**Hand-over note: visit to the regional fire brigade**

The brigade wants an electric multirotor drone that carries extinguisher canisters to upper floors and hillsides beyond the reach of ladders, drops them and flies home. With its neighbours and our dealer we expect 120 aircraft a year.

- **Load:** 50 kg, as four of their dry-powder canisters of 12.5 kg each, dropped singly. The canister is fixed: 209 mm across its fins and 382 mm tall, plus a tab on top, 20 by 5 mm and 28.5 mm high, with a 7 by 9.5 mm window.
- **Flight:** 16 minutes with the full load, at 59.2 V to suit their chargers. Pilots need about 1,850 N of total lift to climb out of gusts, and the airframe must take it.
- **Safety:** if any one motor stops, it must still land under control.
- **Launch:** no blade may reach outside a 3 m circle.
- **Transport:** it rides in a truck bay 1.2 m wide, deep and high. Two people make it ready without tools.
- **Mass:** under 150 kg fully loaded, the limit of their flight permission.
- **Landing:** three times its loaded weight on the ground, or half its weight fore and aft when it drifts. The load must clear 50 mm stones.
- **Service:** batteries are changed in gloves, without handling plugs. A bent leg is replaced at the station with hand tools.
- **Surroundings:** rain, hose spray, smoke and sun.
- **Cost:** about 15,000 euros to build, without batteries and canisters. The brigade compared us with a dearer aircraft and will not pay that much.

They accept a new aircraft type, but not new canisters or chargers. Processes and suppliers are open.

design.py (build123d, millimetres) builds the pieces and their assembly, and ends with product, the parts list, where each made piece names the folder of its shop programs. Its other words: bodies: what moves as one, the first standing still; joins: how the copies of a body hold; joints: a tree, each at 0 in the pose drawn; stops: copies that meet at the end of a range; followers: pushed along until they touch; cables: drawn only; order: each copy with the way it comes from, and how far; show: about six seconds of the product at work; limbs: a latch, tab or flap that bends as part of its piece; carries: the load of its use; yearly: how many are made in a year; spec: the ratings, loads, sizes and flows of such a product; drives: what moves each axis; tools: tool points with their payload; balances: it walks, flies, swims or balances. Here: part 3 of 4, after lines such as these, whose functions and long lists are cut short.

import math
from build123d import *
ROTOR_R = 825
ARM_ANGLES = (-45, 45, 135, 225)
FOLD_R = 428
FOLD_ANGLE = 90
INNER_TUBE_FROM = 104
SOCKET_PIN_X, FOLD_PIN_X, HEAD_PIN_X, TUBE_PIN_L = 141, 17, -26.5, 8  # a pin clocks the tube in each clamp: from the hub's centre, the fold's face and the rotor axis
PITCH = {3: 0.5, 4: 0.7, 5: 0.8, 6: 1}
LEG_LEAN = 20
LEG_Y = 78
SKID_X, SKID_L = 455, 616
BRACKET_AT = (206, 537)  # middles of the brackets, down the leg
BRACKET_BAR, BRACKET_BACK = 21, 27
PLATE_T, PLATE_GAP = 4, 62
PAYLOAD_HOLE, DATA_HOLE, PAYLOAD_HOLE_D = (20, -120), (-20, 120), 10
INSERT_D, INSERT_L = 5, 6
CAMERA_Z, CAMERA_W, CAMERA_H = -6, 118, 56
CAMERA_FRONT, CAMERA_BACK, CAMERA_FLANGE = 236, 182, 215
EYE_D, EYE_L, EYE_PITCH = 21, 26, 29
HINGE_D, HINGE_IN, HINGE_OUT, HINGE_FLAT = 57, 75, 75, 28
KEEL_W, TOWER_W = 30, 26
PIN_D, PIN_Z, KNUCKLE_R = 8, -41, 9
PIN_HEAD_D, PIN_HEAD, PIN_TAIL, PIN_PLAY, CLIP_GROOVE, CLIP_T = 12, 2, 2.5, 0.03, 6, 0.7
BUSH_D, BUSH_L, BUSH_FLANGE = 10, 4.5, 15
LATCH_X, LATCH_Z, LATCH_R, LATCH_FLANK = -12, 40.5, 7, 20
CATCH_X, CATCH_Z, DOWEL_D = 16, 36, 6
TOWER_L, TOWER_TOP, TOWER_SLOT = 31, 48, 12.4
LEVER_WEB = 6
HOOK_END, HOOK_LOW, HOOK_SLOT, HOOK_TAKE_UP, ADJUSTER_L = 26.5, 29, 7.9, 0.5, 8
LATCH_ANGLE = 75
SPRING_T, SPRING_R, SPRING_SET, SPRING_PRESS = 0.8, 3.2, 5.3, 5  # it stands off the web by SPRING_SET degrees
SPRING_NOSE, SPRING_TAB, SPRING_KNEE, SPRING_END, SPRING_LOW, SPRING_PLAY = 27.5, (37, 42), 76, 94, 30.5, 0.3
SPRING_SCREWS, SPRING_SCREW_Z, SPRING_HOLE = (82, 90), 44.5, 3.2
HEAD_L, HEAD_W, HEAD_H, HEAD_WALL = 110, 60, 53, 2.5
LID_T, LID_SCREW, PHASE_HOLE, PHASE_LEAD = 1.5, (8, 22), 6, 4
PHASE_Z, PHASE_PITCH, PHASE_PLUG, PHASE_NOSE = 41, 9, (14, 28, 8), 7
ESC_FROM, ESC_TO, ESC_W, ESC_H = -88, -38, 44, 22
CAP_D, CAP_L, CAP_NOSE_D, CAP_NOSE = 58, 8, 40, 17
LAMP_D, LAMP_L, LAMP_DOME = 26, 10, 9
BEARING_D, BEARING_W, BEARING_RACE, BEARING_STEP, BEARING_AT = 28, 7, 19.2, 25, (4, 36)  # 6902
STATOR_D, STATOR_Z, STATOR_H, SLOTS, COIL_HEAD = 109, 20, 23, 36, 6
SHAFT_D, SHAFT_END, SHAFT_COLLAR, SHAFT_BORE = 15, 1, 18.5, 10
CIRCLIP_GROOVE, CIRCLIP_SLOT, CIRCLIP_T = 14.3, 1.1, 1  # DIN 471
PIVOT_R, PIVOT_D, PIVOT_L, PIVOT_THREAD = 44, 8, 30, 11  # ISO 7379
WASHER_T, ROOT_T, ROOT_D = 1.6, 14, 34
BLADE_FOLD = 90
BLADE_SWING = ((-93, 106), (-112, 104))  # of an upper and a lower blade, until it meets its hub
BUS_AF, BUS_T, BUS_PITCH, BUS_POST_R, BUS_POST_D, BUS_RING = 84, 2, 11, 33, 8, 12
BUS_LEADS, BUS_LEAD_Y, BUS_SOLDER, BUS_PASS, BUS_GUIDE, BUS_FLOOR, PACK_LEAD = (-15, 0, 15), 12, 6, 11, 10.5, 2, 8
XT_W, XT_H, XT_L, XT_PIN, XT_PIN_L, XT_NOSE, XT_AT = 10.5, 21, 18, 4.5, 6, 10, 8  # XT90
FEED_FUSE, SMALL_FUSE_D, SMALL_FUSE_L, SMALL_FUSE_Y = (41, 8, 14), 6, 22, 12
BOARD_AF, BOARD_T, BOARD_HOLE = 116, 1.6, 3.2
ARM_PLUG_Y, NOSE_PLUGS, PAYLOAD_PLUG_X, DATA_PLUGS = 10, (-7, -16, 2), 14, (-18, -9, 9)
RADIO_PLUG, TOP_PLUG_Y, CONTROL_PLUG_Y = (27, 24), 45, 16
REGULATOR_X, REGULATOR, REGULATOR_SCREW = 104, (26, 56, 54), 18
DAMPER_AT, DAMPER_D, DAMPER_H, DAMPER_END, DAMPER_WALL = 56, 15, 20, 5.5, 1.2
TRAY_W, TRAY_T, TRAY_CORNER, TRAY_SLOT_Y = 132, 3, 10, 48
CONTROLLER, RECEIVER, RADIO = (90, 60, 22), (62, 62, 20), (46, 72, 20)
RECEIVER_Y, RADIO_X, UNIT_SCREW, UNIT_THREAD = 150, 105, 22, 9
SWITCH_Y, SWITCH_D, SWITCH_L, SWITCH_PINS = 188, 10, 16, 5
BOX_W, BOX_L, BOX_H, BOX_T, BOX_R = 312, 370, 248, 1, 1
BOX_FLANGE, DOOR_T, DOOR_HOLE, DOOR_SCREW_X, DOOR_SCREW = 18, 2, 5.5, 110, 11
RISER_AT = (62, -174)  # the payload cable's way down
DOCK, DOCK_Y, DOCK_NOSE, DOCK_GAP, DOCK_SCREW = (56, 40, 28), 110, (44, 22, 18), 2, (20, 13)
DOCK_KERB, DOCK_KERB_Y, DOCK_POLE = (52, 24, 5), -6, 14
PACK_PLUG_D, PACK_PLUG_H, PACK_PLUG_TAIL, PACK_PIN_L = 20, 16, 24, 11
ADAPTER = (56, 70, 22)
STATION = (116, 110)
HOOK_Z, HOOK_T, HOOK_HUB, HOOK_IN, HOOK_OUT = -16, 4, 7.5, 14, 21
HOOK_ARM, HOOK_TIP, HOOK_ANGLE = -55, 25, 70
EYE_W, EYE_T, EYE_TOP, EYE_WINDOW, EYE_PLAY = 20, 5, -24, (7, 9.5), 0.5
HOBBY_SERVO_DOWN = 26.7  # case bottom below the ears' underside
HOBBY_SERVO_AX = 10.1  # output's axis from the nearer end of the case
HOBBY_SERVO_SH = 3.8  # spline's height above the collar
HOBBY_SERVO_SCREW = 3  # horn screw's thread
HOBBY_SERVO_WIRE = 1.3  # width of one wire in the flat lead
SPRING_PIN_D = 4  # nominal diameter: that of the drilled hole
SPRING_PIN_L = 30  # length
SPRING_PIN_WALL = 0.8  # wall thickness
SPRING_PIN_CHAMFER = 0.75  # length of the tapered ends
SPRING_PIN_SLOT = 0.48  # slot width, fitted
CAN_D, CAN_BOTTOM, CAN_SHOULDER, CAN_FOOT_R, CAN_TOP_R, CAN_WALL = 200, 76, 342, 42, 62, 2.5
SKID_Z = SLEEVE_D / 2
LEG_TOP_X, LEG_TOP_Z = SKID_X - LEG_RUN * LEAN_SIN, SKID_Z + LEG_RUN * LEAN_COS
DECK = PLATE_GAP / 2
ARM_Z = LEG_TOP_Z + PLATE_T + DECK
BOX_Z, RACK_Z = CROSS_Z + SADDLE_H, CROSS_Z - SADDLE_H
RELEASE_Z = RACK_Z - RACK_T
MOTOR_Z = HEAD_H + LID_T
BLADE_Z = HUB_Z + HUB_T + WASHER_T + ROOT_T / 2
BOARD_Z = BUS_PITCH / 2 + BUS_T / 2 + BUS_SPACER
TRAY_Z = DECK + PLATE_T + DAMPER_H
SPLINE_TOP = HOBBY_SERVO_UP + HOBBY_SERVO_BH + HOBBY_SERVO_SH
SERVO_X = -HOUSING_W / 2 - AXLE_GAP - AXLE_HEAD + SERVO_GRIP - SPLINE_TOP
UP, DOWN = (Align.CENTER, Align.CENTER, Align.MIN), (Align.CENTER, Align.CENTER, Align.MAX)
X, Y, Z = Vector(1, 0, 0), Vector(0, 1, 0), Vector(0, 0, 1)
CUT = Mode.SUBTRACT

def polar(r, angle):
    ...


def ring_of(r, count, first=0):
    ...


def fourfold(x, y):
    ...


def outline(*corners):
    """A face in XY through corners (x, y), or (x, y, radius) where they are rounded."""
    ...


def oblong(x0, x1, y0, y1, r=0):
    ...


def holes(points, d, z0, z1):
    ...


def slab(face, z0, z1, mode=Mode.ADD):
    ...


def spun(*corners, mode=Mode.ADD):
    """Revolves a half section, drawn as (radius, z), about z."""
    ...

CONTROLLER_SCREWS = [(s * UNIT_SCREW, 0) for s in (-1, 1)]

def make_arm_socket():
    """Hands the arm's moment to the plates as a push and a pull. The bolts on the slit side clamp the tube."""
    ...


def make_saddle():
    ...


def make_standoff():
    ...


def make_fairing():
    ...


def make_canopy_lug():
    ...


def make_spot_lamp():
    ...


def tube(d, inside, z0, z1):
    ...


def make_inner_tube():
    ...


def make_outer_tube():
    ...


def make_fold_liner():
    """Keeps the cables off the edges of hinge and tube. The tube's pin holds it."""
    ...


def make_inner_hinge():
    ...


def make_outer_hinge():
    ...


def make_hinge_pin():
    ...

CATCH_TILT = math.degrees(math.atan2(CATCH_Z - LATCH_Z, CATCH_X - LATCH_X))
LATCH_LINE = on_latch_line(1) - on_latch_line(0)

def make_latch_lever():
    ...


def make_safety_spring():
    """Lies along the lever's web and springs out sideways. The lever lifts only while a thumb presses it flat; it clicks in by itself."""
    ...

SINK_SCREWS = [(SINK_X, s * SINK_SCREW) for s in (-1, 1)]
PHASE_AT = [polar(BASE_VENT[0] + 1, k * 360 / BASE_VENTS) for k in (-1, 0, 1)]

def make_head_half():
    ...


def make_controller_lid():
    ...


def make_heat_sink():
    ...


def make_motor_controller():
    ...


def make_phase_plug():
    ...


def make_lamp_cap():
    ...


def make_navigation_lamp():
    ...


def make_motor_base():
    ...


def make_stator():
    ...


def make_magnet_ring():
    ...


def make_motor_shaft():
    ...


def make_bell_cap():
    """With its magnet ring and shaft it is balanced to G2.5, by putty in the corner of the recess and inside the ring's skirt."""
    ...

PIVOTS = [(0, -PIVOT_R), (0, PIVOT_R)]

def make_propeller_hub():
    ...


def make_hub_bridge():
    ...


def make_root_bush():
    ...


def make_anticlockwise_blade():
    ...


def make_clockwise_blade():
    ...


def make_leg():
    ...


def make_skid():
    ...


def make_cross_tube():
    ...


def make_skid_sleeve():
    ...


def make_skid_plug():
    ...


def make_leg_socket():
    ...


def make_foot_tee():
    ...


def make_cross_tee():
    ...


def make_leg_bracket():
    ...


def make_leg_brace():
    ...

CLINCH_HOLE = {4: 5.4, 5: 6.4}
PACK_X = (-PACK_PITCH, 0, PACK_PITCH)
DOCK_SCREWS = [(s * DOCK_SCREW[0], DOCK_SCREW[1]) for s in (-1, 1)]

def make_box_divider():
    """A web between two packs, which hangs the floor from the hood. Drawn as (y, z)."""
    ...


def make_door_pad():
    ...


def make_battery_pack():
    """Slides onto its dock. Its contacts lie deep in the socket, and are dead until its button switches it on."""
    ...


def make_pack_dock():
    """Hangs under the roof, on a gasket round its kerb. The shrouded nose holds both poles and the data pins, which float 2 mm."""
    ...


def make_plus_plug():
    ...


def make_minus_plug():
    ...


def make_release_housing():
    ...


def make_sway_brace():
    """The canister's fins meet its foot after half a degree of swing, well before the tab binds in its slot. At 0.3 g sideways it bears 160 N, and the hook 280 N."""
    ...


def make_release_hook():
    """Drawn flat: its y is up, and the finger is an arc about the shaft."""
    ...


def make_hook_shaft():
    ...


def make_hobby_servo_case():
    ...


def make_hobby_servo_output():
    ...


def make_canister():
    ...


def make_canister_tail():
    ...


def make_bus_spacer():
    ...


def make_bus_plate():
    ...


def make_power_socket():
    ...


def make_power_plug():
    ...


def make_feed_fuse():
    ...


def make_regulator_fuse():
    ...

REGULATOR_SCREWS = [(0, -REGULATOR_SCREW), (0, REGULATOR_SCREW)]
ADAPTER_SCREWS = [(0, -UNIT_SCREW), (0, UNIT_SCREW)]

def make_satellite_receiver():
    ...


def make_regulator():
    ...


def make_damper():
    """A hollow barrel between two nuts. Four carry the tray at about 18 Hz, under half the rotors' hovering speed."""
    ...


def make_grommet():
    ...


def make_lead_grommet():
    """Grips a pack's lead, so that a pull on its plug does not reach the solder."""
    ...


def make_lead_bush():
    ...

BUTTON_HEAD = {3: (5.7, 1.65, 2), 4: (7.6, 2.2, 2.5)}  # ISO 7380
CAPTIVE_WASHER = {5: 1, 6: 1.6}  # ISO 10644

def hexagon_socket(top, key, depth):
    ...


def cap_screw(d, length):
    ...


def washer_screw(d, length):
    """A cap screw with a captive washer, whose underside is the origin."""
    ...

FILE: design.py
def button_screw(d, length):
    head, high, key = BUTTON_HEAD[d]
    with BuildPart() as screw:
        spun((0, -length), (0.38 * d, -length), (d / 2, 0.12 * d - length), (d / 2, 0), (head / 2, 0), (head / 2, 0.15 * high), (0.45 * head, 0.4 * high), (0.21 * head, high), (0, high))
        hexagon_socket(high, key, 0.6 * high)
    return screw.part


def tapping_screw(d, length):
    with BuildPart() as screw:
        spun((0, -length), (0.1 * d, -length), (d / 2, 0.8 * d - length), (d / 2, 0), (0.95 * d, 0), (0.95 * d, 0.48 * d), (0.62 * d, 0.83 * d), (0, 0.83 * d))
        with Locations((0, 0, 0.83 * d)):
            Box(0.9 * d, 0.2 * d, 0.4 * d, align=DOWN, mode=CUT)
            Box(0.2 * d, 0.9 * d, 0.4 * d, align=DOWN, mode=CUT)
    return screw.part


def make_hook_adjuster():
    with BuildPart() as screw:
        spun((0, -ADJUSTER_L), (1.9, -ADJUSTER_L), (2.5, 0.6 - ADJUSTER_L), (2.5, 0), (0, 0))
        hexagon_socket(0, 2.5, 3.1)
    return screw.part


def make_thumb_screw():
    with BuildPart() as screw:
        spun((0, -8), (1.5, -8), (2, -7.5), (2, 0), (4, 0), (4, 6), (8, 6), (8, 9.5), (0, 9.5))
    return screw.part


def make_pivot_screw():
    with BuildPart() as screw:
        spun((0, -PIVOT_THREAD), (2.4, -PIVOT_THREAD), (3, 0.6 - PIVOT_THREAD), (3, -2.6), (2.3, -2.6), (2.3, 0), (PIVOT_D / 2, 0), (PIVOT_D / 2, PIVOT_L), (6.5, PIVOT_L),
             (6.5, PIVOT_L + 5), (6, PIVOT_L + 5.5), (0, PIVOT_L + 5.5))
        hexagon_socket(PIVOT_L + 5.5, 4, 3.3)
    return screw.part


def make_lock_nut():
    with BuildPart() as nut:
        slab(outline(*ring_of(8 / math.sqrt(3), 6)), 0, 4.7)
        spun((0, 0), (5.9, 0), (5.9, 1), (4, 1.8), (3.6, 4.7), (3.6, 7.1, 0.8), (0, 7.1))
        holes([(0, 0)], 5, 0, 7.1)
    return nut.part


def make_button_nut():
    with BuildPart() as nut:
        slab(outline(*ring_of(16 / math.sqrt(3), 6)), 0, 5)
        holes([(0, 0)], SWITCH_D, 0, 5)
    return nut.part


def clinch_nut(d, body):
    with BuildPart() as nut:
        spun((d / 2, -0.9), (CLINCH_HOLE[d] / 2, -0.9), (CLINCH_HOLE[d] / 2, 0), (body / 2, 0), (body / 2, 2), (d / 2, 2))
    return nut.part


def slotted_pin(length):
    with BuildPart() as pin:
        with Locations((0, 0, -length / 2)):
            Cylinder(SPRING_PIN_D / 2, length)
            chamfer(pin.edges().filter_by(GeomType.CIRCLE), SPRING_PIN_CHAMFER, 0.5 * SPRING_PIN_WALL)
            Cylinder(SPRING_PIN_D / 2 - SPRING_PIN_WALL, length, mode=Mode.SUBTRACT)
        with Locations((0, -SPRING_PIN_D / 2, -length / 2)):
            Box(SPRING_PIN_SLOT, SPRING_PIN_D, length, mode=Mode.SUBTRACT)
    return pin.part


def make_dowel():
    r = DOWEL_D / 2
    with BuildPart() as pin:
        spun((0, 0), (r - 0.6, 0), (r, 0.6), (r, TOWER_W - 0.6), (r - 0.6, TOWER_W), (0, TOWER_W))
    return pin.part


def make_hinge_bush():
    with BuildPart() as bush:
        spun((PIN_D / 2, -BUSH_L), (BUSH_D / 2 - 0.2, -BUSH_L), (BUSH_D / 2, 0.6 - BUSH_L), (BUSH_D / 2, 0), (BUSH_FLANGE / 2, 0), (BUSH_FLANGE / 2, 1), (PIN_D / 2, 1))
    return bush.part


def make_pin_clip():
    with BuildPart() as clip:
        with BuildSketch():
            Circle(CLIP_GROOVE)
            Circle(CLIP_GROOVE / 2, mode=CUT)
            add(outline((0, -2.6), (2, -2.6), (7, -4), (7, 4), (2, 2.6), (0, 2.6)), mode=CUT)
        extrude(amount=CLIP_T)
    return clip.part


def make_circlip():
    r = CIRCLIP_GROOVE / 2
    with BuildPart() as clip:
        with BuildSketch():
            with Locations((0, 0.4)):
                Circle(r + 1.8)
            add(oblong(-5, 5, -r - 3.2, -r + 1.5, 1))
            Circle(r, mode=CUT)
            add(oblong(-1.65, 1.65, -2 * r, 0), mode=CUT)
        extrude(amount=CIRCLIP_T)
    return clip.part


# ---------------------------------------------------------------- places


def aim(at, way):
    return Location(Plane(origin=at, z_dir=way))


def upon(place, points, z, way=Z):
    """Places at the points of a plan, at height z, whose own z points along way."""
    return [place * aim((x, y, z), way) for x, y in points]


FLIPS = (Rot(0, 0, 0), Rot(180, 0, 0))
HUB, BOX, RACK = Pos(0, 0, ARM_Z), Pos(0, 0, BOX_Z), Pos(0, 0, RACK_Z)
ARMS = [HUB * Rot(0, 0, a) for a in ARM_ANGLES]
FOLDS = [arm * Pos(FOLD_R, 0, 0) for arm in ARMS]
TIPS = [arm * Pos(ROTOR_R, 0, 0) for arm in ARMS]
HEADS = [tip * flip for tip in TIPS for flip in FLIPS]
MOTORS = [head * Pos(0, 0, MOTOR_Z) for head in HEADS]
CAPS = [tip * Pos(HEAD_L / 2, 0, 0) * Rot(0, 90, 0) for tip in TIPS]
HANDS = [1, -1] * 4  # from above, the upper rotors turn anticlockwise and the lower ones clockwise
BLADES = [motor * Pos(0, y, BLADE_Z) * Rot(0, 0, math.copysign(90, y)) * FLIPS[n % 2] for n, motor in enumerate(MOTORS) for _, y in PIVOTS]
SIDES = [Rot(0, 0, a) * Pos(LEG_TOP_X, 0, LEG_TOP_Z) * Rot(0, -LEG_LEAN, 0) for a in (0, 180)]
LEGS = [side * Pos(0, s * y, 0) for side, s in zip(SIDES, (1, -1)) for y in (-LEG_Y, LEG_Y)]
SKIDS = [Pos(s * SKID_X, 0, SKID_Z) * Rot(0, -s * LEG_LEAN, 0) * Rot(90, 0, 0) for s in (1, -1)]
BRACES = [side * Location(Plane((-BRACKET_BACK, 0, -at), Y, -X)) for side in SIDES for at in BRACKET_AT]
RELEASES = [Pos(x, y, RELEASE_Z) * Rot(0, 0, 0 if x > 0 else 180) for x, y in fourfold(*STATION)]
SERVOS = [release * Location(Plane((SERVO_X, 0, HOOK_Z), Y, X)) for release in RELEASES]
POWER = [arm * Pos(BUS_AF / 2, y, 0) for arm in ARMS for y in (-XT_AT, XT_AT)]
EYES = [HUB * aim((k * EYE_PITCH, EYE_L - CAMERA_FRONT, CAMERA_Z), -Y) for k in (0, -1, 1)]
DOCKS = [BOX * Pos(x, DOCK_Y, BOX_H - BOX_T) for x in PACK_X]
DOOR = BOX * Pos(0, BOX_L / 2 + DOOR_T, 0) * Rot(90, 0, 0)
OVER, UNDER = DECK + PLATE_T, -DECK - PLATE_T


def spot(place, x=0, y=0, z=0):
    return [round(v, 3) for v in (place * Pos(x, y, z)).position]


def way(place, v):
    return [round(a - b, 6) for a, b in zip((place * Pos(v)).position, place.position)]


def of(name, unit=0, each=1):
    """The copies of a piece in one unit (an arm, a rotor, a leg), which has each of them."""
    return [f"{name}-{unit * each + k + 1}" for k in range(each)]


def one(name, unit=0):
    return f"{name}-{unit + 1}"


def blade_copy(m):
    hand = HANDS[m // 2]
    return one("Anticlockwise blade" if hand > 0 else "Clockwise blade", 2 * HANDS[: m // 2].count(hand) + m % 2)


# ---------------------------------------------------------------- pieces

ALUMINIUM, ALLOY, SHEET, NYLON = "aluminium 6061-T6", "aluminium 7075-T6", "aluminium 5052-H32", "PA12"
LAMINATE = "phenolic laminate"
FIBRE_NYLON = "PA6-GF30"
ANODISED, BLACK, CARBON, BRIGHT = "#2c2c2e anodised aluminium", "#2a2a2c plastic", "#1f1f21 plastic", "stainless steel"


def made(name, material, finish, **more):
    return {name: {"folder": name.lower().replace(" ", "_"), "material": material, "finish": finish, **more}}


def bought(name, title, finish="blackened steel", **more):
    return {name: {"bought": title, "finish": finish, **more}}


def tapped(points, z0, z1, d=4):
    return [{"male": False, "d": d, "pitch": PITCH[d], "from": [x, y, z0], "to": [x, y, z1]} for x, y in points]


def with_washer(name, d, length, grams):
    thread = {"male": True, "d": d, "pitch": PITCH[d], "from": [0, 0, 0], "to": [0, 0, CAPTIVE_WASHER[d] - length]}
    return bought(name, f"socket cap screw M{d} x {length} with captive washer, ISO 10644, 8.8", material="steel, class 8.8", grams=grams, threads=[thread])


def cased(name, title, grams, screws, finish="#3a3d42 paint"):
    return bought(name, title, finish, material="aluminium", grams=grams, threads=tapped(screws, 0, UNIT_THREAD))


MOTOR_KIT = "frameless brushless outrunner motor 109 x 23, 36 slots, 42 poles, 75 KV, 59.2 V, 2.3 kW, 5.5 kW peak"
SERVO = "hobby servo standard 65 g, digital, 270 deg, 3.2 N m"
BOMB = "dry-powder extinguisher canister 202 mm with finned tail, drawn uncharged"
XT90 = "XT90 power connector, 90 A"

PIECES = {
    **made("Lower plate", LAMINATE, CARBON),
    **made("Upper plate", LAMINATE, CARBON),
    **made("Arm socket", ALUMINIUM, ANODISED),
    **made("Standoff", ALUMINIUM, "#b3201c anodised aluminium"),
    **made("Fairing", "ASA", BLACK),
    **made("Canopy", "ASA", "#ee1c25 plastic"),
    **made("Canopy lug", "ASA", BLACK),
    **made("Camera housing", NYLON, BLACK),
    **made("Inner hinge", ALUMINIUM, ANODISED),
    **made("Outer hinge", ALUMINIUM, ANODISED),
    **made("Hinge pin", "alloy steel 42CrMo4", "zinc steel"),
    **made("Latch lever", ALLOY, ANODISED),
    **made("Safety spring", "stainless spring steel 301", "blackened steel", flexible=True),
    **made("Head half", ALUMINIUM, ANODISED),
    **made("Controller lid", SHEET, ANODISED),
    **made("Heat sink", "aluminium 6063-T6", ANODISED),
    **made("Lamp cap", NYLON, BLACK),
    **made("Motor base", ALUMINIUM, ANODISED),
    **made("Motor shaft", "stainless steel 303", BRIGHT),
    **made("Bell cap", ALUMINIUM, ANODISED),
    **made("Propeller hub", ALLOY, ANODISED),
    **made("Hub bridge", ALLOY, ANODISED),
    **made("Anticlockwise blade", FIBRE_NYLON, "#39393b plastic"),
    **made("Clockwise blade", FIBRE_NYLON, "#39393b plastic"),
    **made("Leg", ALLOY, ANODISED),
    **made("Skid", ALLOY, ANODISED),
    **made("Cross tube", ALLOY, ANODISED),
    **made("Skid sleeve", "foam", "#2c2c2c foam"),
    **made("Skid plug", NYLON, BLACK),
    **made("Leg socket", ALUMINIUM, ANODISED),
    **made("Foot tee", ALUMINIUM, ANODISED),
    **made("Cross tee", ALUMINIUM, ANODISED),
    **made("Leg bracket", ALUMINIUM, ANODISED),
    **made("Leg brace", SHEET, ANODISED),
    **made("Saddle", ALUMINIUM, ANODISED),
    **made("Box tub", SHEET, "#19191b paint"),
    **made("Box hood", SHEET, "#19191b paint"),

    **made("Box divider", SHEET, "#19191b paint"),
    **made("Box door", SHEET, "#19191b paint"),
    **made("Door pad", "foam", "#2c2c2c foam"),
    **made("Gimbal plate", LAMINATE, CARBON),
    **made("Rack", SHEET, "#19191b paint"),
    **made("Release housing", NYLON, BLACK),
    **made("Release hook", "stainless steel 304", BRIGHT),
    **made("Hook shaft", "stainless steel 303", BRIGHT),
    **made("Bus stand", NYLON, BLACK),
    **made("Bus spacer", "acetal (POM)", BLACK),
    **made("Bus plate", "copper", "tin-plated copper"),
    **made("Hub board", "FR4", "green"),  # with a conformal coat
    **made("Avionics tray", LAMINATE, CARBON),
    **made("Root bush", ALLOY, ANODISED),
    **made("Fold liner", "acetal (POM)", BLACK),
    **made("Sway brace", FIBRE_NYLON, "#c4c4c4 plastic"),
    **bought("Inner tube", "roll-wrapped carbon fibre tube 50 x 46, 316 long, with two pin holes", CARBON, material="carbon fibre", grams=148),
    **bought("Outer tube", "roll-wrapped carbon fibre tube 50 x 46, 419 long, with three pin holes", CARBON, material="carbon fibre", grams=196),
    **bought("Stator", MOTOR_KIT, "copper", material="electrical steel and copper", grams=700),
    **bought("Magnet ring", MOTOR_KIT, "#303032 paint", material="steel and NdFeB magnets", grams=360),
    **bought("Motor controller", "field-oriented motor controller, potted, 16S 67 V, 80 A, 120 A peak, PWM in, CAN telemetry", "#3a3d42 paint", material="aluminium", grams=95, threads=tapped(SINK_SCREWS, 0, -UNIT_THREAD)),
    **bought("Phase plug", "keyed three-pole motor plug with 4 mm contacts, 80 A", "#e8b820 plastic", material="PA6 and brass", grams=9),
    **bought("Navigation lamp", "LED navigation lamp 26 mm, 12 V 1 W", "#55575a plastic", material="PC", grams=11),
    **bought("Camera", "pilot's camera module 21 mm, 1080p, 12 V 2 W", "#1d2142 plastic", material="PC", grams=16),
    **bought("Spot lamp", "LED spot lamp 21 mm, 12 V 3 W", "#1d2142 plastic", material="aluminium", grams=14),
    **bought("Battery pack", "smart lithium-ion battery in a sealed hard case, 16S 59.2 V 34 Ah, 8 C, with 250 A fuse, protection, thermistors, soft-start switch and CAN gauge", "#3c4046 plastic",
             material="lithium cells in a PC case", grams=9300),
    **bought("Pack dock", "keyed and shrouded blind-mate battery connector with panel gasket, floating, 2 x 250 A and 3 data pins", BLACK, material="PA6 and brass", grams=60,
             threads=tapped(DOCK_SCREWS, 0, -UNIT_THREAD)),
    **bought("Plus plug", "sealed angled battery plug, one pole, 8 mm pin in a 17 mm shroud, 250 A", BLACK, material="PA6 and brass", grams=22),
    **bought("Minus plug", "sealed angled battery plug, one pole, 10 mm pin in a 15 mm shroud, 250 A", BLACK, material="PA6 and brass", grams=23),
    **bought("Feed fuse", "MIDI fuse 80 A 70 V DC, in an insulating boot", "#c0281e plastic", material="PA6 and copper", grams=7),
    **bought("Regulator fuse", "leaded fuse 5 x 20, 5 A 250 V DC, in an insulating sleeve", "#c0281e plastic", material="ceramic and brass", grams=1.5),
    **bought("Grommet", "push-in rubber grommet with barb for a 10 mm hole, 10 x 7, 8 long", "black rubber", material="rubber", grams=0.6),
    **bought("Lead grommet", "push-in rubber strain-relief grommet with barb for a 10.5 mm hole and an 8 mm cable, 10 long", "black rubber", material="rubber", grams=0.6),
    **bought("Lead bush", "rubber lead-through bush for a 6 mm hole, 7 x 4, 14 long", "black rubber", material="rubber", grams=0.4),
    **bought("Power socket", XT90 + ", socket", "#e8b820 plastic", material="PA6 and brass", grams=8),
    **bought("Power plug", XT90 + ", plug", "#e8b820 plastic", material="PA6 and brass", grams=8),
    **cased("Regulator", "DC-DC regulator, 36 to 75 V in, 12 V 10 A out", 120, REGULATOR_SCREWS),
    **cased("Flight controller", "flight controller with three inertial sensors and barometer, 5 V 5 W", 120, CONTROLLER_SCREWS, "#9a9da2 paint"),
    **cased("Satellite receiver", "moving-baseline RTK satellite receiver with aerial, 5 V 1 W", 60, CONTROLLER_SCREWS, "#e6e6e6 plastic"),
    **cased("Radio", "data and video radio with inner aerials, 12 V 8 W", 75, ADAPTER_SCREWS),
    **cased("Payload adapter", "four-channel servo driver, CAN, 7.4 V 8 A", 70, ADAPTER_SCREWS),
    **bought("Servo case", SERVO, BLACK, material="PA6-GF30", grams=63.8),
    **bought("Servo output", SERVO, "brass", material="brass", grams=1.2, threads=tapped([(0, 0)], SPLINE_TOP, SPLINE_TOP - HOBBY_SERVO_SH - 1, HOBBY_SERVO_SCREW)),
    **bought("Canister", BOMB, "#cfcfcf plastic", material="HDPE", grams=480),
    **bought("Canister tail", BOMB, "#c4c4c4 plastic", material="PA6", grams=125),
    **bought("Damper", "hollow silicone vibration isolator 15 x 20, 0.6 N/mm, two M4 nuts", "black rubber", material="silicone", grams=4,
             threads=tapped([(0, 0)], 0, DAMPER_END) + tapped([(0, 0)], DAMPER_H, DAMPER_H - DAMPER_END)),
    **bought("Arming button", "sealed latching push button M10 x 0.75, 12 V 2 A", BRIGHT, material="stainless steel 303", grams=7,
             threads=[{"male": True, "d": SWITCH_D, "pitch": 0.75, "from": [0, 0, 0], "to": [0, 0, -SWITCH_L]}]),
    **bought("Button nut", "ISO4035 M10x0.75"),
    **bought("Bearing outer ring", "BEARING 6902", "steel"),
    **bought("Bearing inner ring", "BEARING 6902", "steel"),
    **bought("Circlip", "shaft circlip DIN 471 15 x 1, groove 14.3 x 1.1", material="spring steel", grams=0.7, flexible=True),
    **bought("Hinge bush", "flanged composite bush 8 x 10 x 5.5, flange 15", "tin-plated steel", material="steel with bronze and PTFE lining", grams=1.9),
    **bought("Pin clip", "DIN6799 6"),
    **bought("Lever dowel", "ISO2338 6x26"),
    **bought("Catch dowel", "ISO2338 6x26"),
    **bought("Spring pin", "slotted spring pin ISO 8752 4 x 30, heavy duty, 11.24 kN", material="spring steel", grams=1.77),
    **bought("Tube pin", "slotted spring pin ISO 8752 4 x 8, heavy duty, stainless", BRIGHT, material="stainless spring steel", grams=0.47),
    **bought("Pivot screw", "shoulder screw 8 x 30, M6, ISO 7379, 12.9", material="alloy steel 12.9", grams=19,
             threads=[{"male": True, "d": 6, "pitch": 1, "from": [0, 0, -2.6], "to": [0, 0, -PIVOT_THREAD]}]),
    **bought("Thumb screw", "knurled thumb screw M4 x 8, with collar, head 16 x 9.5", material="stainless steel 303", grams=8.4,
             threads=[{"male": True, "d": 4, "pitch": 0.7, "from": [0, 0, 0], "to": [0, 0, -8]}]),
    **bought("Blade washer", "NYLON M8", BLACK),
    **bought("Wave washer", "DIN137 M8"),
    # Every screw in a metal thread, the thumb screws too, has a locking patch
    **with_washer("Clamp bolt", 5, 80, 14),
    **bought("Lock nut", "flange nut with nylon insert M5, class 8, DIN 6926", material="steel, class 8", grams=2.3, threads=tapped([(0, 0)], 0, 7.1, 5)),
    **bought("Standoff screw", "ISO7380 M4x12"),
    **with_washer("Socket screw", 6, 16, 6.7),
    **bought("Ear screw", "ISO4762 M5x30"),
    **bought("Spring screw", "ISO7380 M3x6"),
    **bought("Hook adjuster", "ISO4026 M5x8"),
    **bought("Lid screw", "ISO7380 M4x6"),
    **bought("Bell screw", "ISO4762 M4x10"),
    **bought("Dock screw", "ISO7380 M4x8"),
    **bought("Sway screw", "TAPPING 3.5x13"),
    **bought("Head screw", "ISO4762 M5x20"),
    **bought("Sink screw", "ISO7380 M4x10"),
    **bought("Motor screw", "ISO4762 M5x16"),
    **bought("Hub screw", "ISO4762 M5x30"),
    **bought("Bridge screw", "ISO7380 M4x16"),
    **bought("Brace screw", "ISO7380 M4x16"),
    **bought("Saddle screw", "ISO4762 M4x25"),
    **with_washer("Saddle bolt", 5, 45, 8.5),
    **bought("Floor nut", "CLINCH M5"),
    **bought("Box nut", "CLINCH M4"),
    **bought("Gimbal screw", "ISO7380 M4x8"),
    **bought("Unit screw", "ISO7380 M4x10"),
    **bought("Damper screw", "ISO7380 M4x8"),
    **bought("Canopy screw", "ISO7380 M4x10"),
    **bought("Canopy insert", "INSERT M4x6", "brass"),
    **bought("Stand screw", "TAPPING 2.9x13"),
    **bought("Camera screw", "TAPPING 2.9x13"),
    **bought("Housing screw", "TAPPING 3.5x13"),
    **bought("Servo screw", "TAPPING 3.5x13"),
    **bought("Horn screw", "ISO4762 M3x35"),
}

# ---------------------------------------------------------------- what moves, and what is joined

BODIES, JOINS, JOINTS, STOPS, DRIVES, LIMBS = {"frame": ["Lower plate-1"]}, [], [], [], [], []
# With equal torque above and below, 105 kg hovers at 2300 and 2480 rpm and 7.2 N m, and 115 kg at 7.9 N m; 13 N m lifts 1.8 times 105 kg.
ROTOR_TORQUE, ROTOR_PEAK, ROTOR_RPM = 8, 15, 3450


def join(how, first, others):
    JOINS.extend([first, other, how] for other in others)


def hinge(name, on, moves, at, axis, **more):
    JOINTS.append({"name": name, "type": "hinge", "on": on, "moves": moves, "at": at, "axis": axis, **more})


def blades_in(k):
    """Arm k's four blades, folded along it toward the hub."""
    return {f"blade {m + 1}": BLADE_FOLD for m in range(4 * k, 4 * k + 4)}


for k, fold in enumerate(FOLDS):
    arm, lever, pins, liners = f"arm {k + 1}", f"lever {k + 1}", of("Tube pin", k, 5), of("Fold liner", k, 2)
    BODIES[arm] = [c for name, each in (
        ("Outer hinge", 1), ("Hinge bush", 2), ("Catch dowel", 1), ("Outer tube", 1), ("Head half", 2), ("Head screw", 6), ("Lamp cap", 1), ("Navigation lamp", 1),
        ("Controller lid", 2), ("Lid screw", 4), ("Lead bush", 6), ("Phase plug", 2), ("Heat sink", 2), ("Sink screw", 4), ("Motor controller", 2),
        ("Motor base", 2), ("Motor screw", 8), ("Stator", 2), ("Bearing outer ring", 4),
    ) for c in of(name, k, each)] + of("Ear screw", k, 4)[2:] + pins[2:] + liners[1:]
    BODIES[lever] = [one(name, k) for name in ("Latch lever", "Hook adjuster", "Safety spring")] + of("Spring screw", k, 2)
    LIMBS.append({"name": f"catch {k + 1}", "of": one("Safety spring", k), "box": [[HOOK_END, 0, HINGE_FLAT], [SPRING_KNEE, TOWER_W, TOWER_TOP]],
                  "at": spot(fold, SPRING_KNEE, (LEVER_WEB + SPRING_T) / 2, SPRING_SCREW_Z), "axis": [0, 0, 1], "range": [0, SPRING_PRESS]})
    hinge(f"latch {k + 1}", "frame", lever, spot(fold, LATCH_X, 0, LATCH_Z), way(fold, -Y), range=[0, LATCH_ANGLE], after={f"catch {k + 1}": SPRING_PRESS},
          holds_by=[one("Safety spring", k), one("Outer hinge", k)])
    # A hand under the head lowers the arm onto its stop.
    hinge(f"fold {k + 1}", "frame", arm, spot(fold, 0, 0, PIN_Z), way(fold, Y), range=[0, FOLD_ANGLE], after={f"latch {k + 1}": 60, **blades_in(k)},
          holds_by=[one("Hook adjuster", k), one("Catch dowel", k)])
    STOPS += [{"joint": f"fold {k + 1}", "at": at, "between": [one("Outer hinge", k), one("Inner hinge", k)]} for at in (0, FOLD_ANGLE)]
    STOPS += [{"joint": f"latch {k + 1}", "at": at, "between": [one("Latch lever", k), one(half, k)]} for at, half in ((0, "Outer hinge"), (LATCH_ANGLE, "Inner hinge"))]
    join("clamp", one("Inner tube", k), of("Arm socket", k) + of("Inner hinge", k))
    join("glue", one("Inner tube", k), of("Fairing", k))
    join("clamp", one("Outer tube", k), of("Outer hinge", k) + of("Head half", k, 2))
    join("clamp", one("Lamp cap", k), of("Head half", k, 2))
    join("glue", one("Lamp cap", k), of("Navigation lamp", k))
    join("press", one("Outer hinge", k), of("Hinge bush", k, 2) + of("Catch dowel", k))
    join("press", one("Inner hinge", k), of("Lever dowel", k))
    join("snap", one("Hinge pin", k), of("Pin clip", k))
    for pin, clamp in zip(pins, [one("Arm socket", k), one("Inner hinge", k), one("Outer hinge", k), *of("Head half", k, 2)]):
        join("press", clamp, [pin])
    for pin, liner in zip(pins[1:], liners):
        join("press", liner, [pin])

for n, motor in enumerate(MOTORS):
    rotor = f"rotor {n + 1}"
    BODIES[rotor] = [c for name, each in (
        ("Magnet ring", 1), ("Bell cap", 1), ("Bell screw", 2), ("Motor shaft", 1), ("Bearing inner ring", 2), ("Circlip", 1), ("Propeller hub", 1), ("Hub screw", 4),
        ("Hub bridge", 1), ("Bridge screw", 1), ("Pivot screw", 2), ("Blade washer", 4), ("Wave washer", 4),
    ) for c in of(name, n, each)]
    hinge(rotor, f"arm {n // 2 + 1}", rotor, spot(motor), [0, 0, HANDS[n]])
    DRIVES.append({"joint": rotor, "by": [one("Stator", n), one("Magnet ring", n)], "rated": ROTOR_TORQUE, "peak": ROTOR_PEAK, "speed": ROTOR_RPM * 6, "brake": False})
    for m, side in ((2 * n, -1), (2 * n + 1, 1)):
        BODIES[f"blade {m + 1}"] = [blade_copy(m), one("Root bush", m)]
        hinge(f"blade {m + 1}", rotor, f"blade {m + 1}", spot(BLADES[m]), way(motor, Z * side), range=sorted(side * a for a in BLADE_SWING[n % 2]),
              holds_by=[of("Blade washer", m, 2)[1], one("Root bush", m)])
        join("overmould", blade_copy(m), of("Root bush", m))
    join("press", one("Controller lid", n), of("Lead bush", n, 3))
    join("glue", one("Motor base", n), of("Stator", n))
    join("glue", one("Bell cap", n), of("Magnet ring", n))
    join("press", one("Motor base", n), of("Bearing outer ring", n, 2))
    join("glue", one("Motor shaft", n), of("Bearing inner ring", n, 2))
    join("snap", one("Motor shaft", n), of("Circlip", n))
    join("solder", one("Power socket", n), of("Bus plate", 0, 2))
    join("press", one("Power socket", n), of("Power plug", n))  # plugged in by hand, on sprung contacts
    join("press", one("Motor controller", n), of("Phase plug", n))  # likewise
    join("solder", one("Power plug", n), of("Feed fuse", n))

for j, release in enumerate(RELEASES):
    hook, can = f"hook {j + 1}", f"canister {j + 1}"
    BODIES[hook] = [one(name, j) for name in ("Release hook", "Hook shaft", "Servo output", "Horn screw")]
    BODIES[can] = [one("Canister", j), one("Canister tail", j)]
    hinge(hook, "frame", hook, spot(release, 0, 0, HOOK_Z), way(release, -X), range=[0, HOOK_ANGLE])
    DRIVES.append({"joint": hook, "by": [one("Servo case", j), one("Servo output", j)], "rated": 1, "peak": 3.2, "speed": 460, "brake": False})
    JOINTS.append({"name": f"drop {j + 1}", "type": "slide", "on": "frame", "moves": can, "at": spot(release, 0, 0, EYE_TOP), "axis": [0, 0, -1], "range": [0, CAN_BOTTOM], "comes_out": True})

for j in range(4):  # the gear comes apart at its pins
    pins = of("Spring pin", j, 7)
    join("glue", one("Skid", j // 2), [one("Skid plug", j), one("Skid sleeve", j)])
    fittings = [one("Leg socket", j), one("Cross tee", j), one("Foot tee", j), *of("Leg bracket", j, 2), one("Cross tee", j), one("Foot tee", j)]
    for pin, fitting, bar in zip(pins, fittings, [*[one("Leg", j)] * 5, one("Cross tube", j % 2), one("Skid", j // 2)]):
        join("press", pin, [fitting, bar])
    join("clamp", one("Cross tube", int(j in (1, 2))), of("Saddle", j, 2))

join("weld", "Box tub-1", ["Box hood-1"])  # TIG, stitched along the corners
for wall in ("Box tub-1", "Box hood-1"):
    join("weld", wall, of("Box divider", 0, 2))
join("press", "Box tub-1", of("Floor nut", 0, 8) + of("Box nut", 0, 2))
join("press", "Box hood-1", of("Box nut", 0, 8)[2:])
join("solder", "Bus plate-2", of("Regulator fuse", 0, 2))
join("press", "Bus stand-1", of("Lead grommet", 0, 6))
join("glue", "Box door-1", of("Door pad", 0, 3))
join("glue", "Canopy-1", of("Canopy lug", 0, 2))
join("glue", "Camera housing-1", ["Camera-1", *of("Spot lamp", 0, 2)])
for j in range(2):
    join("press", one("Canopy lug", j), of("Canopy insert", j, 2))  # knurled and set in hot
for j in range(3):
    join("press", one("Pack dock", j), [one(name, j) for name in ("Battery pack", "Plus plug", "Minus plug")])  # plugged in by hand, on sprung contacts
for j, sheet in enumerate(("Lower plate-1", "Box hood-1", "Box tub-1", "Rack-1", "Lower plate-1")):
    join("press", sheet, of("Grommet", j))

# ---------------------------------------------------------------- order of assembly


def put(copies, direction=None, travel=60, **more):
    step = {"put": [copies] if isinstance(copies, str) else copies, **more}
    return step if direction is None else {**step, "from": list(direction), "travel": travel}


def group(name, *steps):
    return {"group": name, "steps": list(steps)}


def bearing(n, which):
    return [of(ring, n, 2)[which] for ring in ("Bearing outer ring", "Bearing inner ring")]


def drive_steps(n):
    """Rotor n's motor is built, wired to its controller and run on the bench; then it goes onto its head half, and takes its propeller."""
    up, down = way(MOTORS[n], Z), way(MOTORS[n], -Z)
    washers, waves = of("Blade washer", n, 4), of("Wave washer", n, 4)
    return [
        group(f"motor {n + 1}", put(one("Motor base", n)), put(one("Stator", n), up), put(bearing(n, 1), up), put(bearing(n, 0), down),
              group(f"bell {n + 1}", put(one("Bell cap", n)), put([one("Magnet ring", n), one("Motor shaft", n)], down, 80), put(of("Bell screw", n, 2), up)),
              put(f"@bell {n + 1}", up, 70), put(one("Circlip", n), down),
              group(f"controller {n + 1}", put(one("Controller lid", n)), put(one("Motor controller", n), down), put([one("Heat sink", n), *of("Lead bush", n, 3)], up), put(of("Sink screw", n, 2), up)),
              put(f"@controller {n + 1}", down), put(of("Lid screw", n, 2), down), put(one("Phase plug", n), way(MOTORS[n], X), 12)),
        put(f"@motor {n + 1}", up), put(of("Motor screw", n, 4), up, 80), put(one("Propeller hub", n), up), put(of("Hub screw", n, 4), up),
        *[group(f"propeller blade {m + 1}", put(one("Root bush", m)), put(blade_copy(m), up)) for m in (2 * n, 2 * n + 1)],
        put(waves[0::2], up), put(washers[0::2], up), *[put(f"@propeller blade {m + 1}", up) for m in (2 * n, 2 * n + 1)], put(washers[1::2], up), put(waves[1::2], up),
        put(one("Hub bridge", n), up), put(of("Pivot screw", n, 2) + of("Bridge screw", n), up),
    ]


def arm_group(k):
    out, back, left, right = (way(ARMS[k], v) for v in (X, -X, Y, -Y))
    halves, screws, ears, bushes = of("Head half", k, 2), of("Head screw", k, 6), of("Ear screw", k, 4), of("Hinge bush", k, 2)
    pins, liners = of("Tube pin", k, 5), of("Fold liner", k, 2)
    return group(
        f"arm {k + 1}",
        put(one("Outer hinge", k)), put(bushes[0], right), put(bushes[1], left), put(one("Catch dowel", k), left),
        put(one("Inner hinge", k), back), put(one("Hinge pin", k), left), put(one("Pin clip", k), (0, 0, -1), 20),
        group(f"latch {k + 1}", put(one("Latch lever", k)), put(one("Hook adjuster", k), way(ARMS[k], LATCH_LINE), 30)),
        put(f"@latch {k + 1}", way(ARMS[k] * Rot(0, -CATCH_TILT, 0), Z)), put([one("Lever dowel", k), one("Safety spring", k)], left), put(of("Spring screw", k, 2), left),
        put(liners[0], back, 90), put(liners[1], out, 90), put(one("Inner tube", k), back, 90), put(one("Outer tube", k), out, 90), put(pins[1:3], left), put(ears, left),
        put(one("Fairing", k), back, 260),
        put(halves[1], (0, 0, -1)),
        group(f"lamp {k + 1}", put(one("Lamp cap", k)), put(one("Navigation lamp", k), out)), put(f"@lamp {k + 1}", Z),
        put(halves[0], Z), put(pins[3], Z), put(pins[4], -Z), put(screws[:3], Z, 80), put(screws[3:], -Z, 80),
        *drive_steps(2 * k), *drive_steps(2 * k + 1),
    )


def leg_frame_group(f):
    """The front (0) or rear (1) pair of legs on their cross tube."""
    steps = [put(one("Cross tube", f))]
    for j in (f, f + 2):
        up, down, pins, brackets = way(LEGS[j], Z), way(LEGS[j], -Z), of("Spring pin", j, 7)[:-1], of("Leg bracket", j, 2)
        steps += [put(one("Cross tee", j), X if j < 2 else -X), put(one("Leg", j), down, 380), put(brackets[0], up, 260), put(brackets[1], down, 420),
                  put(one("Leg socket", j), up), put(one("Foot tee", j), down), put(pins, Y)]
    return group(f"leg frame {f + 1}", *steps)


def release_steps(j):
    inward = way(RELEASES[j], -X)
    return [
        group(f"release {j + 1}", put(one("Release housing", j)), put(one("Release hook", j), Z), put(one("Hook shaft", j), inward),
              put([one("Servo case", j), one("Servo output", j)], inward), put(of("Servo screw", j, 2), inward), put(one("Horn screw", j), way(RELEASES[j], X))),
        put(f"@release {j + 1}", -Z), put(one("Sway brace", j), -Z), put(of("Housing screw", j, 4) + of("Sway screw", j, 3), Z),
    ]


SADDLES, UNIT_SCREWS, NUTS = of("Saddle", 0, 8), of("Unit screw", 0, 14), of("Box nut", 0, 8)
ORDER = [
    leg_frame_group(0), put("@leg frame 1"), put(of("Skid", 0, 2), -Y, 420), leg_frame_group(1), put("@leg frame 2", Y, 280),
    *[put(of("Spring pin", j, 7)[-1], way(LEGS[j], X)) for j in range(4)],
    *[step for b, brace in enumerate(BRACES) for step in (put(one("Leg brace", b), way(brace, Z)), put(of("Brace screw", b, 4), way(brace, Z)))],
    put(SADDLES[0::2], Z), put(SADDLES[1::2], -Z), put(of("Saddle screw", 0, 8)[0::2], Z), put(of("Saddle screw", 0, 8)[1::2], -Z),
    put(of("Skid sleeve", 0, 4)[0::2], -Y, 230), put(of("Skid sleeve", 0, 4)[1::2], Y, 230), put(of("Skid plug", 0, 4)[0::2], -Y), put(of("Skid plug", 0, 4)[1::2], Y),
    group(
        "airframe",
        put("Lower plate-1"), put(["Grommet-1", "Grommet-5"], Z),
        group("bus", put("Bus plate-1"), *[put(of("Power socket", k, 2), way(ARMS[k], X)) for k in range(4)], put("Bus plate-2", Z),  # soldered before any plastic is near
              put("Regulator fuse-1", X), put("Regulator fuse-2", -X),
              *[put(one("Bus spacer", k), (*polar(1, 90 * k), 0)) for k in range(4)],
              group("stand", put("Bus stand-1"), put(of("Lead grommet", 0, 6), Z)), put("@stand", -Z), put(of("Bus spacer", 1, 4), Z),
              put("Hub board-1", Z), put(of("Stand screw", 1, 4), Z)),
        put("@bus", Z), put(of("Stand screw", 0, 4), -Z),
        put(of("Regulator", 0, 2), Z), put(UNIT_SCREWS[:4], -Z), put("Arming button-1", -Z), put("Button nut-1", Z),
        group("nose", put("Camera housing-1"), put(["Camera-1", *of("Spot lamp", 0, 2)], -Y)), put("@nose", Z), put(of("Camera screw", 0, 2), -Z),
        put(of("Standoff", 0, 8), Z), put(of("Standoff screw", 0, 8), -Z), put(of("Arm socket", 0, 4), Z),
        *[step for n in range(8) for step in (group(f"feed {n + 1}", put(one("Power plug", n)), put(one("Feed fuse", n), way(POWER[n], X))), put(f"@feed {n + 1}", way(POWER[n], X), 140))],
        *[step for k in range(4) for step in (arm_group(k), put(f"@arm {k + 1}", way(ARMS[k], X), 130), put(of("Tube pin", k, 5)[0], way(ARMS[k], -Y), 15))],
        group("deck", put("Upper plate-1"), put([*of("Damper", 0, 4), *of("Satellite receiver", 0, 2), "Radio-1"], Z), put(of("Damper screw", 0, 4) + UNIT_SCREWS[4:10], -Z),
              group("controller", put("Avionics tray-1"), put("Flight controller-1", Z), put(UNIT_SCREWS[10:12], -Z)), put("@controller", Z), put(of("Damper screw", 1, 4), Z)),
        put("@deck", Z), put(of("Standoff screw", 1, 8) + of("Clamp bolt", 0, 16), Z, 100), put(of("Lock nut", 0, 16), -Z),
    ),
    put("@airframe", Z, 100), put(of("Socket screw", 0, 8), Z, 130),
    group("canopy", put("Canopy-1"),
          *[step for j in range(2) for step in (group(f"lug {j + 1}", put(one("Canopy lug", j)), put(of("Canopy insert", j, 2), -Z)), put(f"@lug {j + 1}", -Z))]),
    put("@canopy", Z, 150), put(of("Canopy screw", 0, 4), -Z),
    group("box",
          group("tub", put("Box tub-1"), put(of("Floor nut", 0, 8), Z), put(NUTS[:2], -Y, 15)),
          put("@tub"), put(of("Box divider", 0, 2), Z, 260), group("hood", put("Box hood-1"), put(NUTS[2:4], -Y, 15), put(NUTS[4:], -Z)), put("@hood", Z, 260),
          put(of("Pack dock", 0, 3), None, path=[[0, 0, -8], [0, 140, 0]]), put(of("Dock screw", 0, 6), Z),
          put("Grommet-3", -Z), put(["Grommet-2", "Gimbal plate-1"], Z), put(of("Gimbal screw", 0, 4), Z)),
    put("@box", None, path=[[0, 0, 3], [0, 620, 0]]), put(of("Plus plug", 0, 3) + of("Minus plug", 0, 3), Z, 20),
    group("rack", put("Rack-1"), put("Payload adapter-1", -Z), put(["Grommet-4", *UNIT_SCREWS[12:]], Z), *[step for j in range(4) for step in release_steps(j)]),
    put("@rack", -Z), put(of("Saddle bolt", 0, 8), -Z),
    put(of("Battery pack", 0, 3), Y, 400), group("door", put("Box door-1"), put(of("Door pad", 0, 3), -Y)), put("@door", Y), put(of("Thumb screw", 0, 4), Y),
    put(of("Canister", 0, 4) + of("Canister tail", 0, 4), -Z, 40),  # hung in while the hooks stand open
]

# ---------------------------------------------------------------- cables
# Rails
#   59.2 V: three packs in parallel, each 100 A in loaded hover and 250 A at full thrust, through its dock and a 6 AWG pair to the two bus plates.
#   Each pack has a 250 A fuse and its own soft-start switch, worked by its button through the door or over CAN: switching the packs off isolates the aircraft.
#   A pack that is not docked, or not level with the bus, stays off; one that leaves its dock switches the others off. Packs are changed without touching a plug.
#   12 V, 10 A: either of two regulators, each behind a 5 A fuse on the bus, joined by diodes on the hub board; each navigation lamp, the nose and the radio have a resettable fuse there.
#   7.4 V, 3 A: a step-down converter on the hub board, for the servos, which work one at a time.
#   5 V, 2 A: either of two converters on the hub board, joined by diodes, for flight controller, throttle buffer and receivers.
# Loads
#   Motors 1 to 8: three phase leads (62 A in loaded hover, 118 A peak) to a keyed plug in the controller; they have no encoder or brake.
#   Each controller has a 10 AWG pair (37 A in loaded hover, 95 A peak) to its XT90 through an 80 A fuse, and a lead to the hub board for throttle and CAN telemetry.
#   Packs: a data lead each, from the dock to the hub board. Over CAN the flight controller reads volts, current, charge and temperature, warns, and flies home or lands.
#   Servos 1 to 4: three cores each from the payload adapter, which has one cable to the hub board.
#   Flight controller, both receivers, radio, camera and spot lamps: a multi-core cable each to the hub board. Navigation lamps: a pair each.
#   The heading comes from the two receivers' 300 mm baseline, so the power leads' field does not touch it.
#   Arming button: pressed in, with the rotors at rest, it enables the hub board's throttle buffer; let out on the ground, it cuts all throttles.
#   In flight the flight controller holds that enable beside it. The pilot starts and stops the rotors by radio, from outside their sweep.

CABLES = []
RED, DARK, GREY = "red rubber", "black rubber", "grey plastic"
TURN_X, TURN_Z, TURN_R = 27, 19, 15  # the cables' U-turn in a head half
WAVE_H, WAVE_STEP, INNER_WAVES, OUTER_WAVES = 14, 52, (160, 4), (540, 6)  # first crest and count: 72 of slack, of which the fold takes 64
BRAID_D, BRAID_REACH = 20, 60  # a braided sleeve holds the bundle together across the fold, in the middle of the liners
BOARD_TOP = BOARD_Z + BOARD_T
BOARD_PLUG = BOARD_AF / 2 - 3


def cable(d, finish, *points):
    CABLES.append({"d": d, "finish": finish, "through": [[body, spot(place, *at), way(place, Vector(*heading))] for body, place, at, heading in points]})


def through_arm(k, n, y, z):
    """The way along arm k, at (y, z) across the tube as head half n sees it. The bundle lies in waves on both sides of the fold."""
    place, up, arm = ARMS[k] * FLIPS[n % 2], 1 - 2 * (n % 2), f"arm {k + 1}"

    def waves(body, first, count):
        return [(body, place, (first + WAVE_STEP * i, y, z + up * WAVE_H * (-1) ** i), X) for i in range(count)]

    return [*waves("frame", *INNER_WAVES), ("frame", place, (FOLD_R - BRAID_REACH, y, z), X), (arm, place, (FOLD_R + BRAID_REACH, y, z), X), *waves(arm, *OUTER_WAVES)]


def into_controller(n, y):
    arm, head = f"arm {n // 2 + 1}", HEADS[n]
    return [*through_arm(n // 2, n, y, TURN_Z - TURN_R), (arm, head, (TURN_X, y, TURN_Z - TURN_R), X), (arm, head, (TURN_X + TURN_R, y, TURN_Z), Z),
            (arm, head, (TURN_X, y, TURN_Z + TURN_R), -X), (arm, head, (ESC_TO, y, TURN_Z + TURN_R), -X)]


for n, head in enumerate(HEADS):
    k, side = n // 2, 1 - 2 * (n % 2)
    for pole, finish, fuse in ((1, RED, FEED_FUSE[0]), (-1, DARK, 0)):
        cable(5, finish, ("frame", POWER[n], (2 * XT_L + fuse, 0, pole * BUS_PITCH / 2), X), *into_controller(n, 6 * pole * side))
    cable(3, GREY, ("frame", ARMS[k], (BOARD_PLUG, -ARM_PLUG_Y * side, BOARD_TOP + 1.5), X), ("frame", ARMS[k], (INNER_TUBE_FROM + 20, -6 * side, 16), X), *into_controller(n, 0))
    for pole, (x, y) in enumerate(PHASE_AT, -1):
        cable(PHASE_LEAD, DARK, *[(f"arm {k + 1}", head, at, heading) for at, heading in (
            ((ESC_TO + PHASE_PLUG[0], pole * PHASE_PITCH, PHASE_Z), X), ((x - HEAD_H + PHASE_Z, y, PHASE_Z), X), ((x, y, HEAD_H), Z), ((x, y, MOTOR_Z + STATOR_Z - COIL_HEAD), Z))])

for k, arm in enumerate(ARMS):
    cable(BRAID_D, DARK, ("frame", FOLDS[k], (-BRAID_REACH, 0, 0), X), (f"arm {k + 1}", FOLDS[k], (BRAID_REACH, 0, 0), X))
    for y, finish in ((0.8, RED), (-0.8, DARK)):
        cable(1.5, finish, ("frame", arm, (BOARD_PLUG, y, BOARD_TOP + 0.75), X), ("frame", arm, (INNER_TUBE_FROM + 20, y, 16), X), *through_arm(k, 0, y, 0),
              (f"arm {k + 1}", CAPS[k], (0, y, CAP_NOSE - LAMP_L), Z))

for dock, lead, plug, (u, v) in zip(DOCKS, BUS_LEADS, DATA_PLUGS, ring_of(1.8, 3, 210)):
    for pole in (1, -1):
        cable(PACK_LEAD, DARK, ("frame", dock, (pole * DOCK_POLE, DOCK_KERB_Y - PACK_PLUG_TAIL, DOCK_KERB[2] + PACK_PLUG_H / 2), -Y),
              ("frame", HUB, (lead, pole * BUS_LEAD_Y, UNDER), Z), ("frame", HUB, (lead, pole * BUS_LEAD_Y, pole * BUS_PITCH / 2 - BUS_T / 2), Z))
    x, y = DATA_HOLE[0] + u, DATA_HOLE[1] + v
    cable(3, GREY, ("frame", dock, (0, DOCK_KERB_Y, DOCK_KERB[2]), Z), ("frame", dock, (0, DOCK_KERB_Y, DOCK_KERB[2] + PACK_PLUG_H), Z), ("frame", HUB, (x, y, UNDER - 4), Z),
          ("frame", HUB, (x, y, -DECK + 10), Z), ("frame", HUB, (plug, BOARD_PLUG, BOARD_TOP + 1.5), -Y))

for side in (HUB, HUB * Rot(0, 0, 180)):
    for pole, finish in ((1, RED), (-1, DARK)):
        cable(2.5, finish, ("frame", side, (BUS_AF / 2 + SMALL_FUSE_L * (pole > 0), SMALL_FUSE_Y, pole * BUS_PITCH / 2), X),
              ("frame", side, (REGULATOR_X - REGULATOR[0] / 2, SMALL_FUSE_Y, pole * BUS_PITCH / 2), X))
        cable(2.5, finish, ("frame", side, (BOARD_PLUG - 8, 2 * pole, BOARD_TOP + 1.25), X), ("frame", side, (REGULATOR_X - REGULATOR[0] / 2, 2 * pole, BOARD_TOP + 1.25), X))

for eye, x in zip(EYES, NOSE_PLUGS):
    cable(4, DARK, ("frame", HUB, (x, -BOARD_PLUG, BOARD_TOP + 2), -Y), ("frame", HUB, (2 * (x - NOSE_PLUGS[0]), -CAMERA_BACK + 40, CAMERA_Z), -Y), ("frame", eye, (0, 0, -10), Z), ("frame", eye, (0, 0, 0), Z))

cable(6, DARK, ("frame", HUB, (PAYLOAD_PLUG_X, -BOARD_PLUG, BOARD_TOP + 3), -Y), ("frame", HUB, (*PAYLOAD_HOLE, -DECK + 10), -Z), ("frame", HUB, (*PAYLOAD_HOLE, UNDER), -Z),
      ("frame", BOX, (*RISER_AT, BOX_H + 4), -Z), ("frame", RACK, (*RISER_AT, 0), -Z), ("frame", RACK, (RISER_AT[0] - 14, RISER_AT[1] + 18, -22), (-0.6, 0.8, 0)),
      ("frame", RACK, (0, -ADAPTER[1] / 2, -14), Y))

for servo, (x, y) in zip(SERVOS, fourfold(1, 1)):
    start = servo * Pos(HOBBY_SERVO_AX, 0, 4 - HOBBY_SERVO_DOWN)
    for core, finish in ((-1, DARK), (0, RED), (1, GREY)):
        up = core * HOBBY_SERVO_WIRE
        loop = [("frame", start, (10, up, -12), -Z), ("frame", start, (-4, up, -24), -X)] * (x * y > 0)
        cable(HOBBY_SERVO_WIRE, finish, ("frame", start, (0, up, 0), X), *loop, ("frame", RACK, (x * ADAPTER[0] / 2, y * 20, up - 14), X * -x))

cable(5, GREY, ("frame", HUB, (0, CONTROL_PLUG_Y, BOARD_TOP), Z), ("frame", HUB, (0, TRAY_SLOT_Y + 1, TRAY_Z), Z), ("frame", HUB, (0, CONTROLLER[1] / 2, TRAY_Z + 19), -Y))
cable(4, GREY, ("frame", HUB, (*RADIO_PLUG, BOARD_TOP), Z), ("frame", HUB, (RADIO_PLUG[0] + 24, RADIO_PLUG[1], OVER + 7), X), ("frame", HUB, (RADIO_X - RADIO[0] / 2, RADIO_PLUG[1], OVER + 7), X))
for s in (-1, 1):
    cable(4, GREY, ("frame", HUB, (0, s * TOP_PLUG_Y, BOARD_TOP), Z), ("frame", HUB, (0, s * 62, OVER + 7), Y * s), ("frame", HUB, (0, s * (RECEIVER_Y - RECEIVER[1] / 2), OVER + 7), Y * s))
    cable(1.5, DARK, ("frame", HUB, (2 * s, BOARD_PLUG, BOARD_TOP + 0.75), Y), ("frame", HUB, (2 * s, SWITCH_Y - 14, 2), Y), ("frame", HUB, (2 * s, SWITCH_Y, UNDER + SWITCH_L + SWITCH_PINS), -Z))

# ---------------------------------------------------------------- at work


def every(joint, count, value):
    return {f"{joint} {k + 1}": value for k in range(count)}


SHOW = [
    {"move": every("rotor", 8, 720), "seconds": 1.2, "steady": True},
    *[{"move": {**every("rotor", 8, 900 + 180 * j), f"hook {j + 1}": HOOK_ANGLE}, "seconds": 0.3, "steady": True} for j in range(4)],
    {"move": {**every("blade", 16, BLADE_FOLD), **every("catch", 4, SPRING_PRESS)}, "seconds": 0.7},
    {"move": every("latch", 4, 60), "seconds": 0.4},
    {"move": every("fold", 4, FOLD_ANGLE), "seconds": 1.4},
    {"move": every("fold", 4, 0), "seconds": 1},
    {"move": {**every("blade", 16, 0), **every("latch", 4, 0)}, "seconds": 0.7},
    {"move": every("catch", 4, 0), "seconds": 0.1},
]

product = {
    "name": "Coaxial eight-rotor firefighting drone",
    "yearly": 120,
    "pieces": PIECES,
    "bodies": BODIES,
    "joins": JOINS,
    "joints": JOINTS,
    "stops": STOPS,
    "limbs": LIMBS,
    "followers": [{"joint": f"drop {j + 1}", "between": [one("Canister tail", j), one("Release hook", j)], "toward": 1} for j in range(4)],
    "drives": DRIVES,
    "tools": [{"on": one("Release hook", j), "at": spot(release, 0, 0, HOOK_Z - HOOK_IN), "payload_kg": 12.5} for j, release in enumerate(RELEASES)],
    "balances": True,
    "cables": CABLES,
    "order": ORDER,
    "show": SHOW,
    "carries": [{"on": of("Release hook", 0, 4), "newtons": 490}],
    "spec": {"grams": 59500, "volts": 59.2, "watts": 16000, "run_hours": 0.27,
             "loads": [{"on": one("Head half", 2 * k + 1), "newtons": 464, "way": [0, 0, 1], "at": spot(TIPS[k])} for k in range(4)]},
}

if __name__ == "__main__":
    arm_socket, saddle, standoff, fairing, lug = make_arm_socket(), make_saddle(), make_standoff(), make_fairing(), make_canopy_lug()
    inner_tube, outer_tube, inner_hinge, outer_hinge = make_inner_tube(), make_outer_tube(), make_inner_hinge(), make_outer_hinge()
    hinge_pin, bush, clip, dowel, latch_lever, spring = make_hinge_pin(), make_hinge_bush(), make_pin_clip(), make_dowel(), make_latch_lever(), make_safety_spring()
    head_half, lid, sink, esc, lamp_cap, lamp = make_head_half(), make_controller_lid(), make_heat_sink(), make_motor_controller(), make_lamp_cap(), make_navigation_lamp()
    base, stator, magnets, shaft, bell, circlip = make_motor_base(), make_stator(), make_magnet_ring(), make_motor_shaft(), make_bell_cap(), make_circlip()

    outer_ring, inner_ring = tube(BEARING_D, BEARING_RACE + 0.5, 0, BEARING_W), tube(BEARING_RACE, SHAFT_D, 0, BEARING_W)
    hub, bridge, pivot, washer, wave = make_propeller_hub(), make_hub_bridge(), make_pivot_screw(), tube(16, 8.4, 0, WASHER_T), tube(16, 8.4, 0, 0.5)
    anticlockwise, clockwise, root_bush = make_anticlockwise_blade(), make_clockwise_blade(), make_root_bush()
    liner, tube_pin, adjuster, phase_plug, sway_brace = make_fold_liner(), slotted_pin(TUBE_PIN_L), make_hook_adjuster(), make_phase_plug(), make_sway_brace()
    dock, plus_plug, minus_plug, feed_fuse, small_fuse, receiver = make_pack_dock(), make_plus_plug(), make_minus_plug(), make_feed_fuse(), make_regulator_fuse(), make_satellite_receiver()
    leg, skid, cross, sleeve, plug, socket = make_leg(), make_skid(), make_cross_tube(), make_skid_sleeve(), make_skid_plug(), make_leg_socket()
    foot, tee, bracket, brace, spring_pin = make_foot_tee(), make_cross_tee(), make_leg_bracket(), make_leg_brace(), slotted_pin(SPRING_PIN_L)
    housing, hook, axle, servo_case, servo_output = make_release_housing(), make_release_hook(), make_hook_shaft(), make_hobby_servo_case(), make_hobby_servo_output()
    divider, canister, tail, pack, spot_lamp = make_box_divider(), make_canister(), make_canister_tail(), make_battery_pack(), make_spot_lamp()
    bus_plate, spacer, xt_socket, xt_plug, regulator, damper = make_bus_plate(), make_bus_spacer(), make_power_socket(), make_power_plug(), make_regulator(), make_damper()
    m4x10, m4x25, m5x16, m5x20, m5x30, m3x35 = (cap_screw(*size) for size in ((4, 10), (4, 25), (5, 16), (5, 20), (5, 30), (3, 35)))
    m5x45, m5x80, m6x16, lead_bush, grommet = washer_screw(5, 45), washer_screw(5, 80), washer_screw(6, 16), make_lead_bush(), make_grommet()
    risers = upon(HUB, [PAYLOAD_HOLE], -DECK) + upon(BOX, [RISER_AT], BOX_H) + upon(BOX, [RISER_AT], 0, -Z) + upon(RACK, [RISER_AT], 0) + upon(HUB, [DATA_HOLE], -DECK)
    button = {length: button_screw(4, length) for length in (6, 8, 10, 12, 16)}
    m3x6, st29x13, st35x13 = button_screw(3, 6), tapping_screw(2.9, 13), tapping_screw(3.5, 13)
    nut, clinch4, clinch5, insert, thumb = make_lock_nut(), clinch_nut(4, 7.9), clinch_nut(5, 8.7), tube(INSERT_D, 4, -INSERT_L, 0), make_thumb_screw()
    pad, lead_grommet = make_door_pad(), make_lead_grommet()
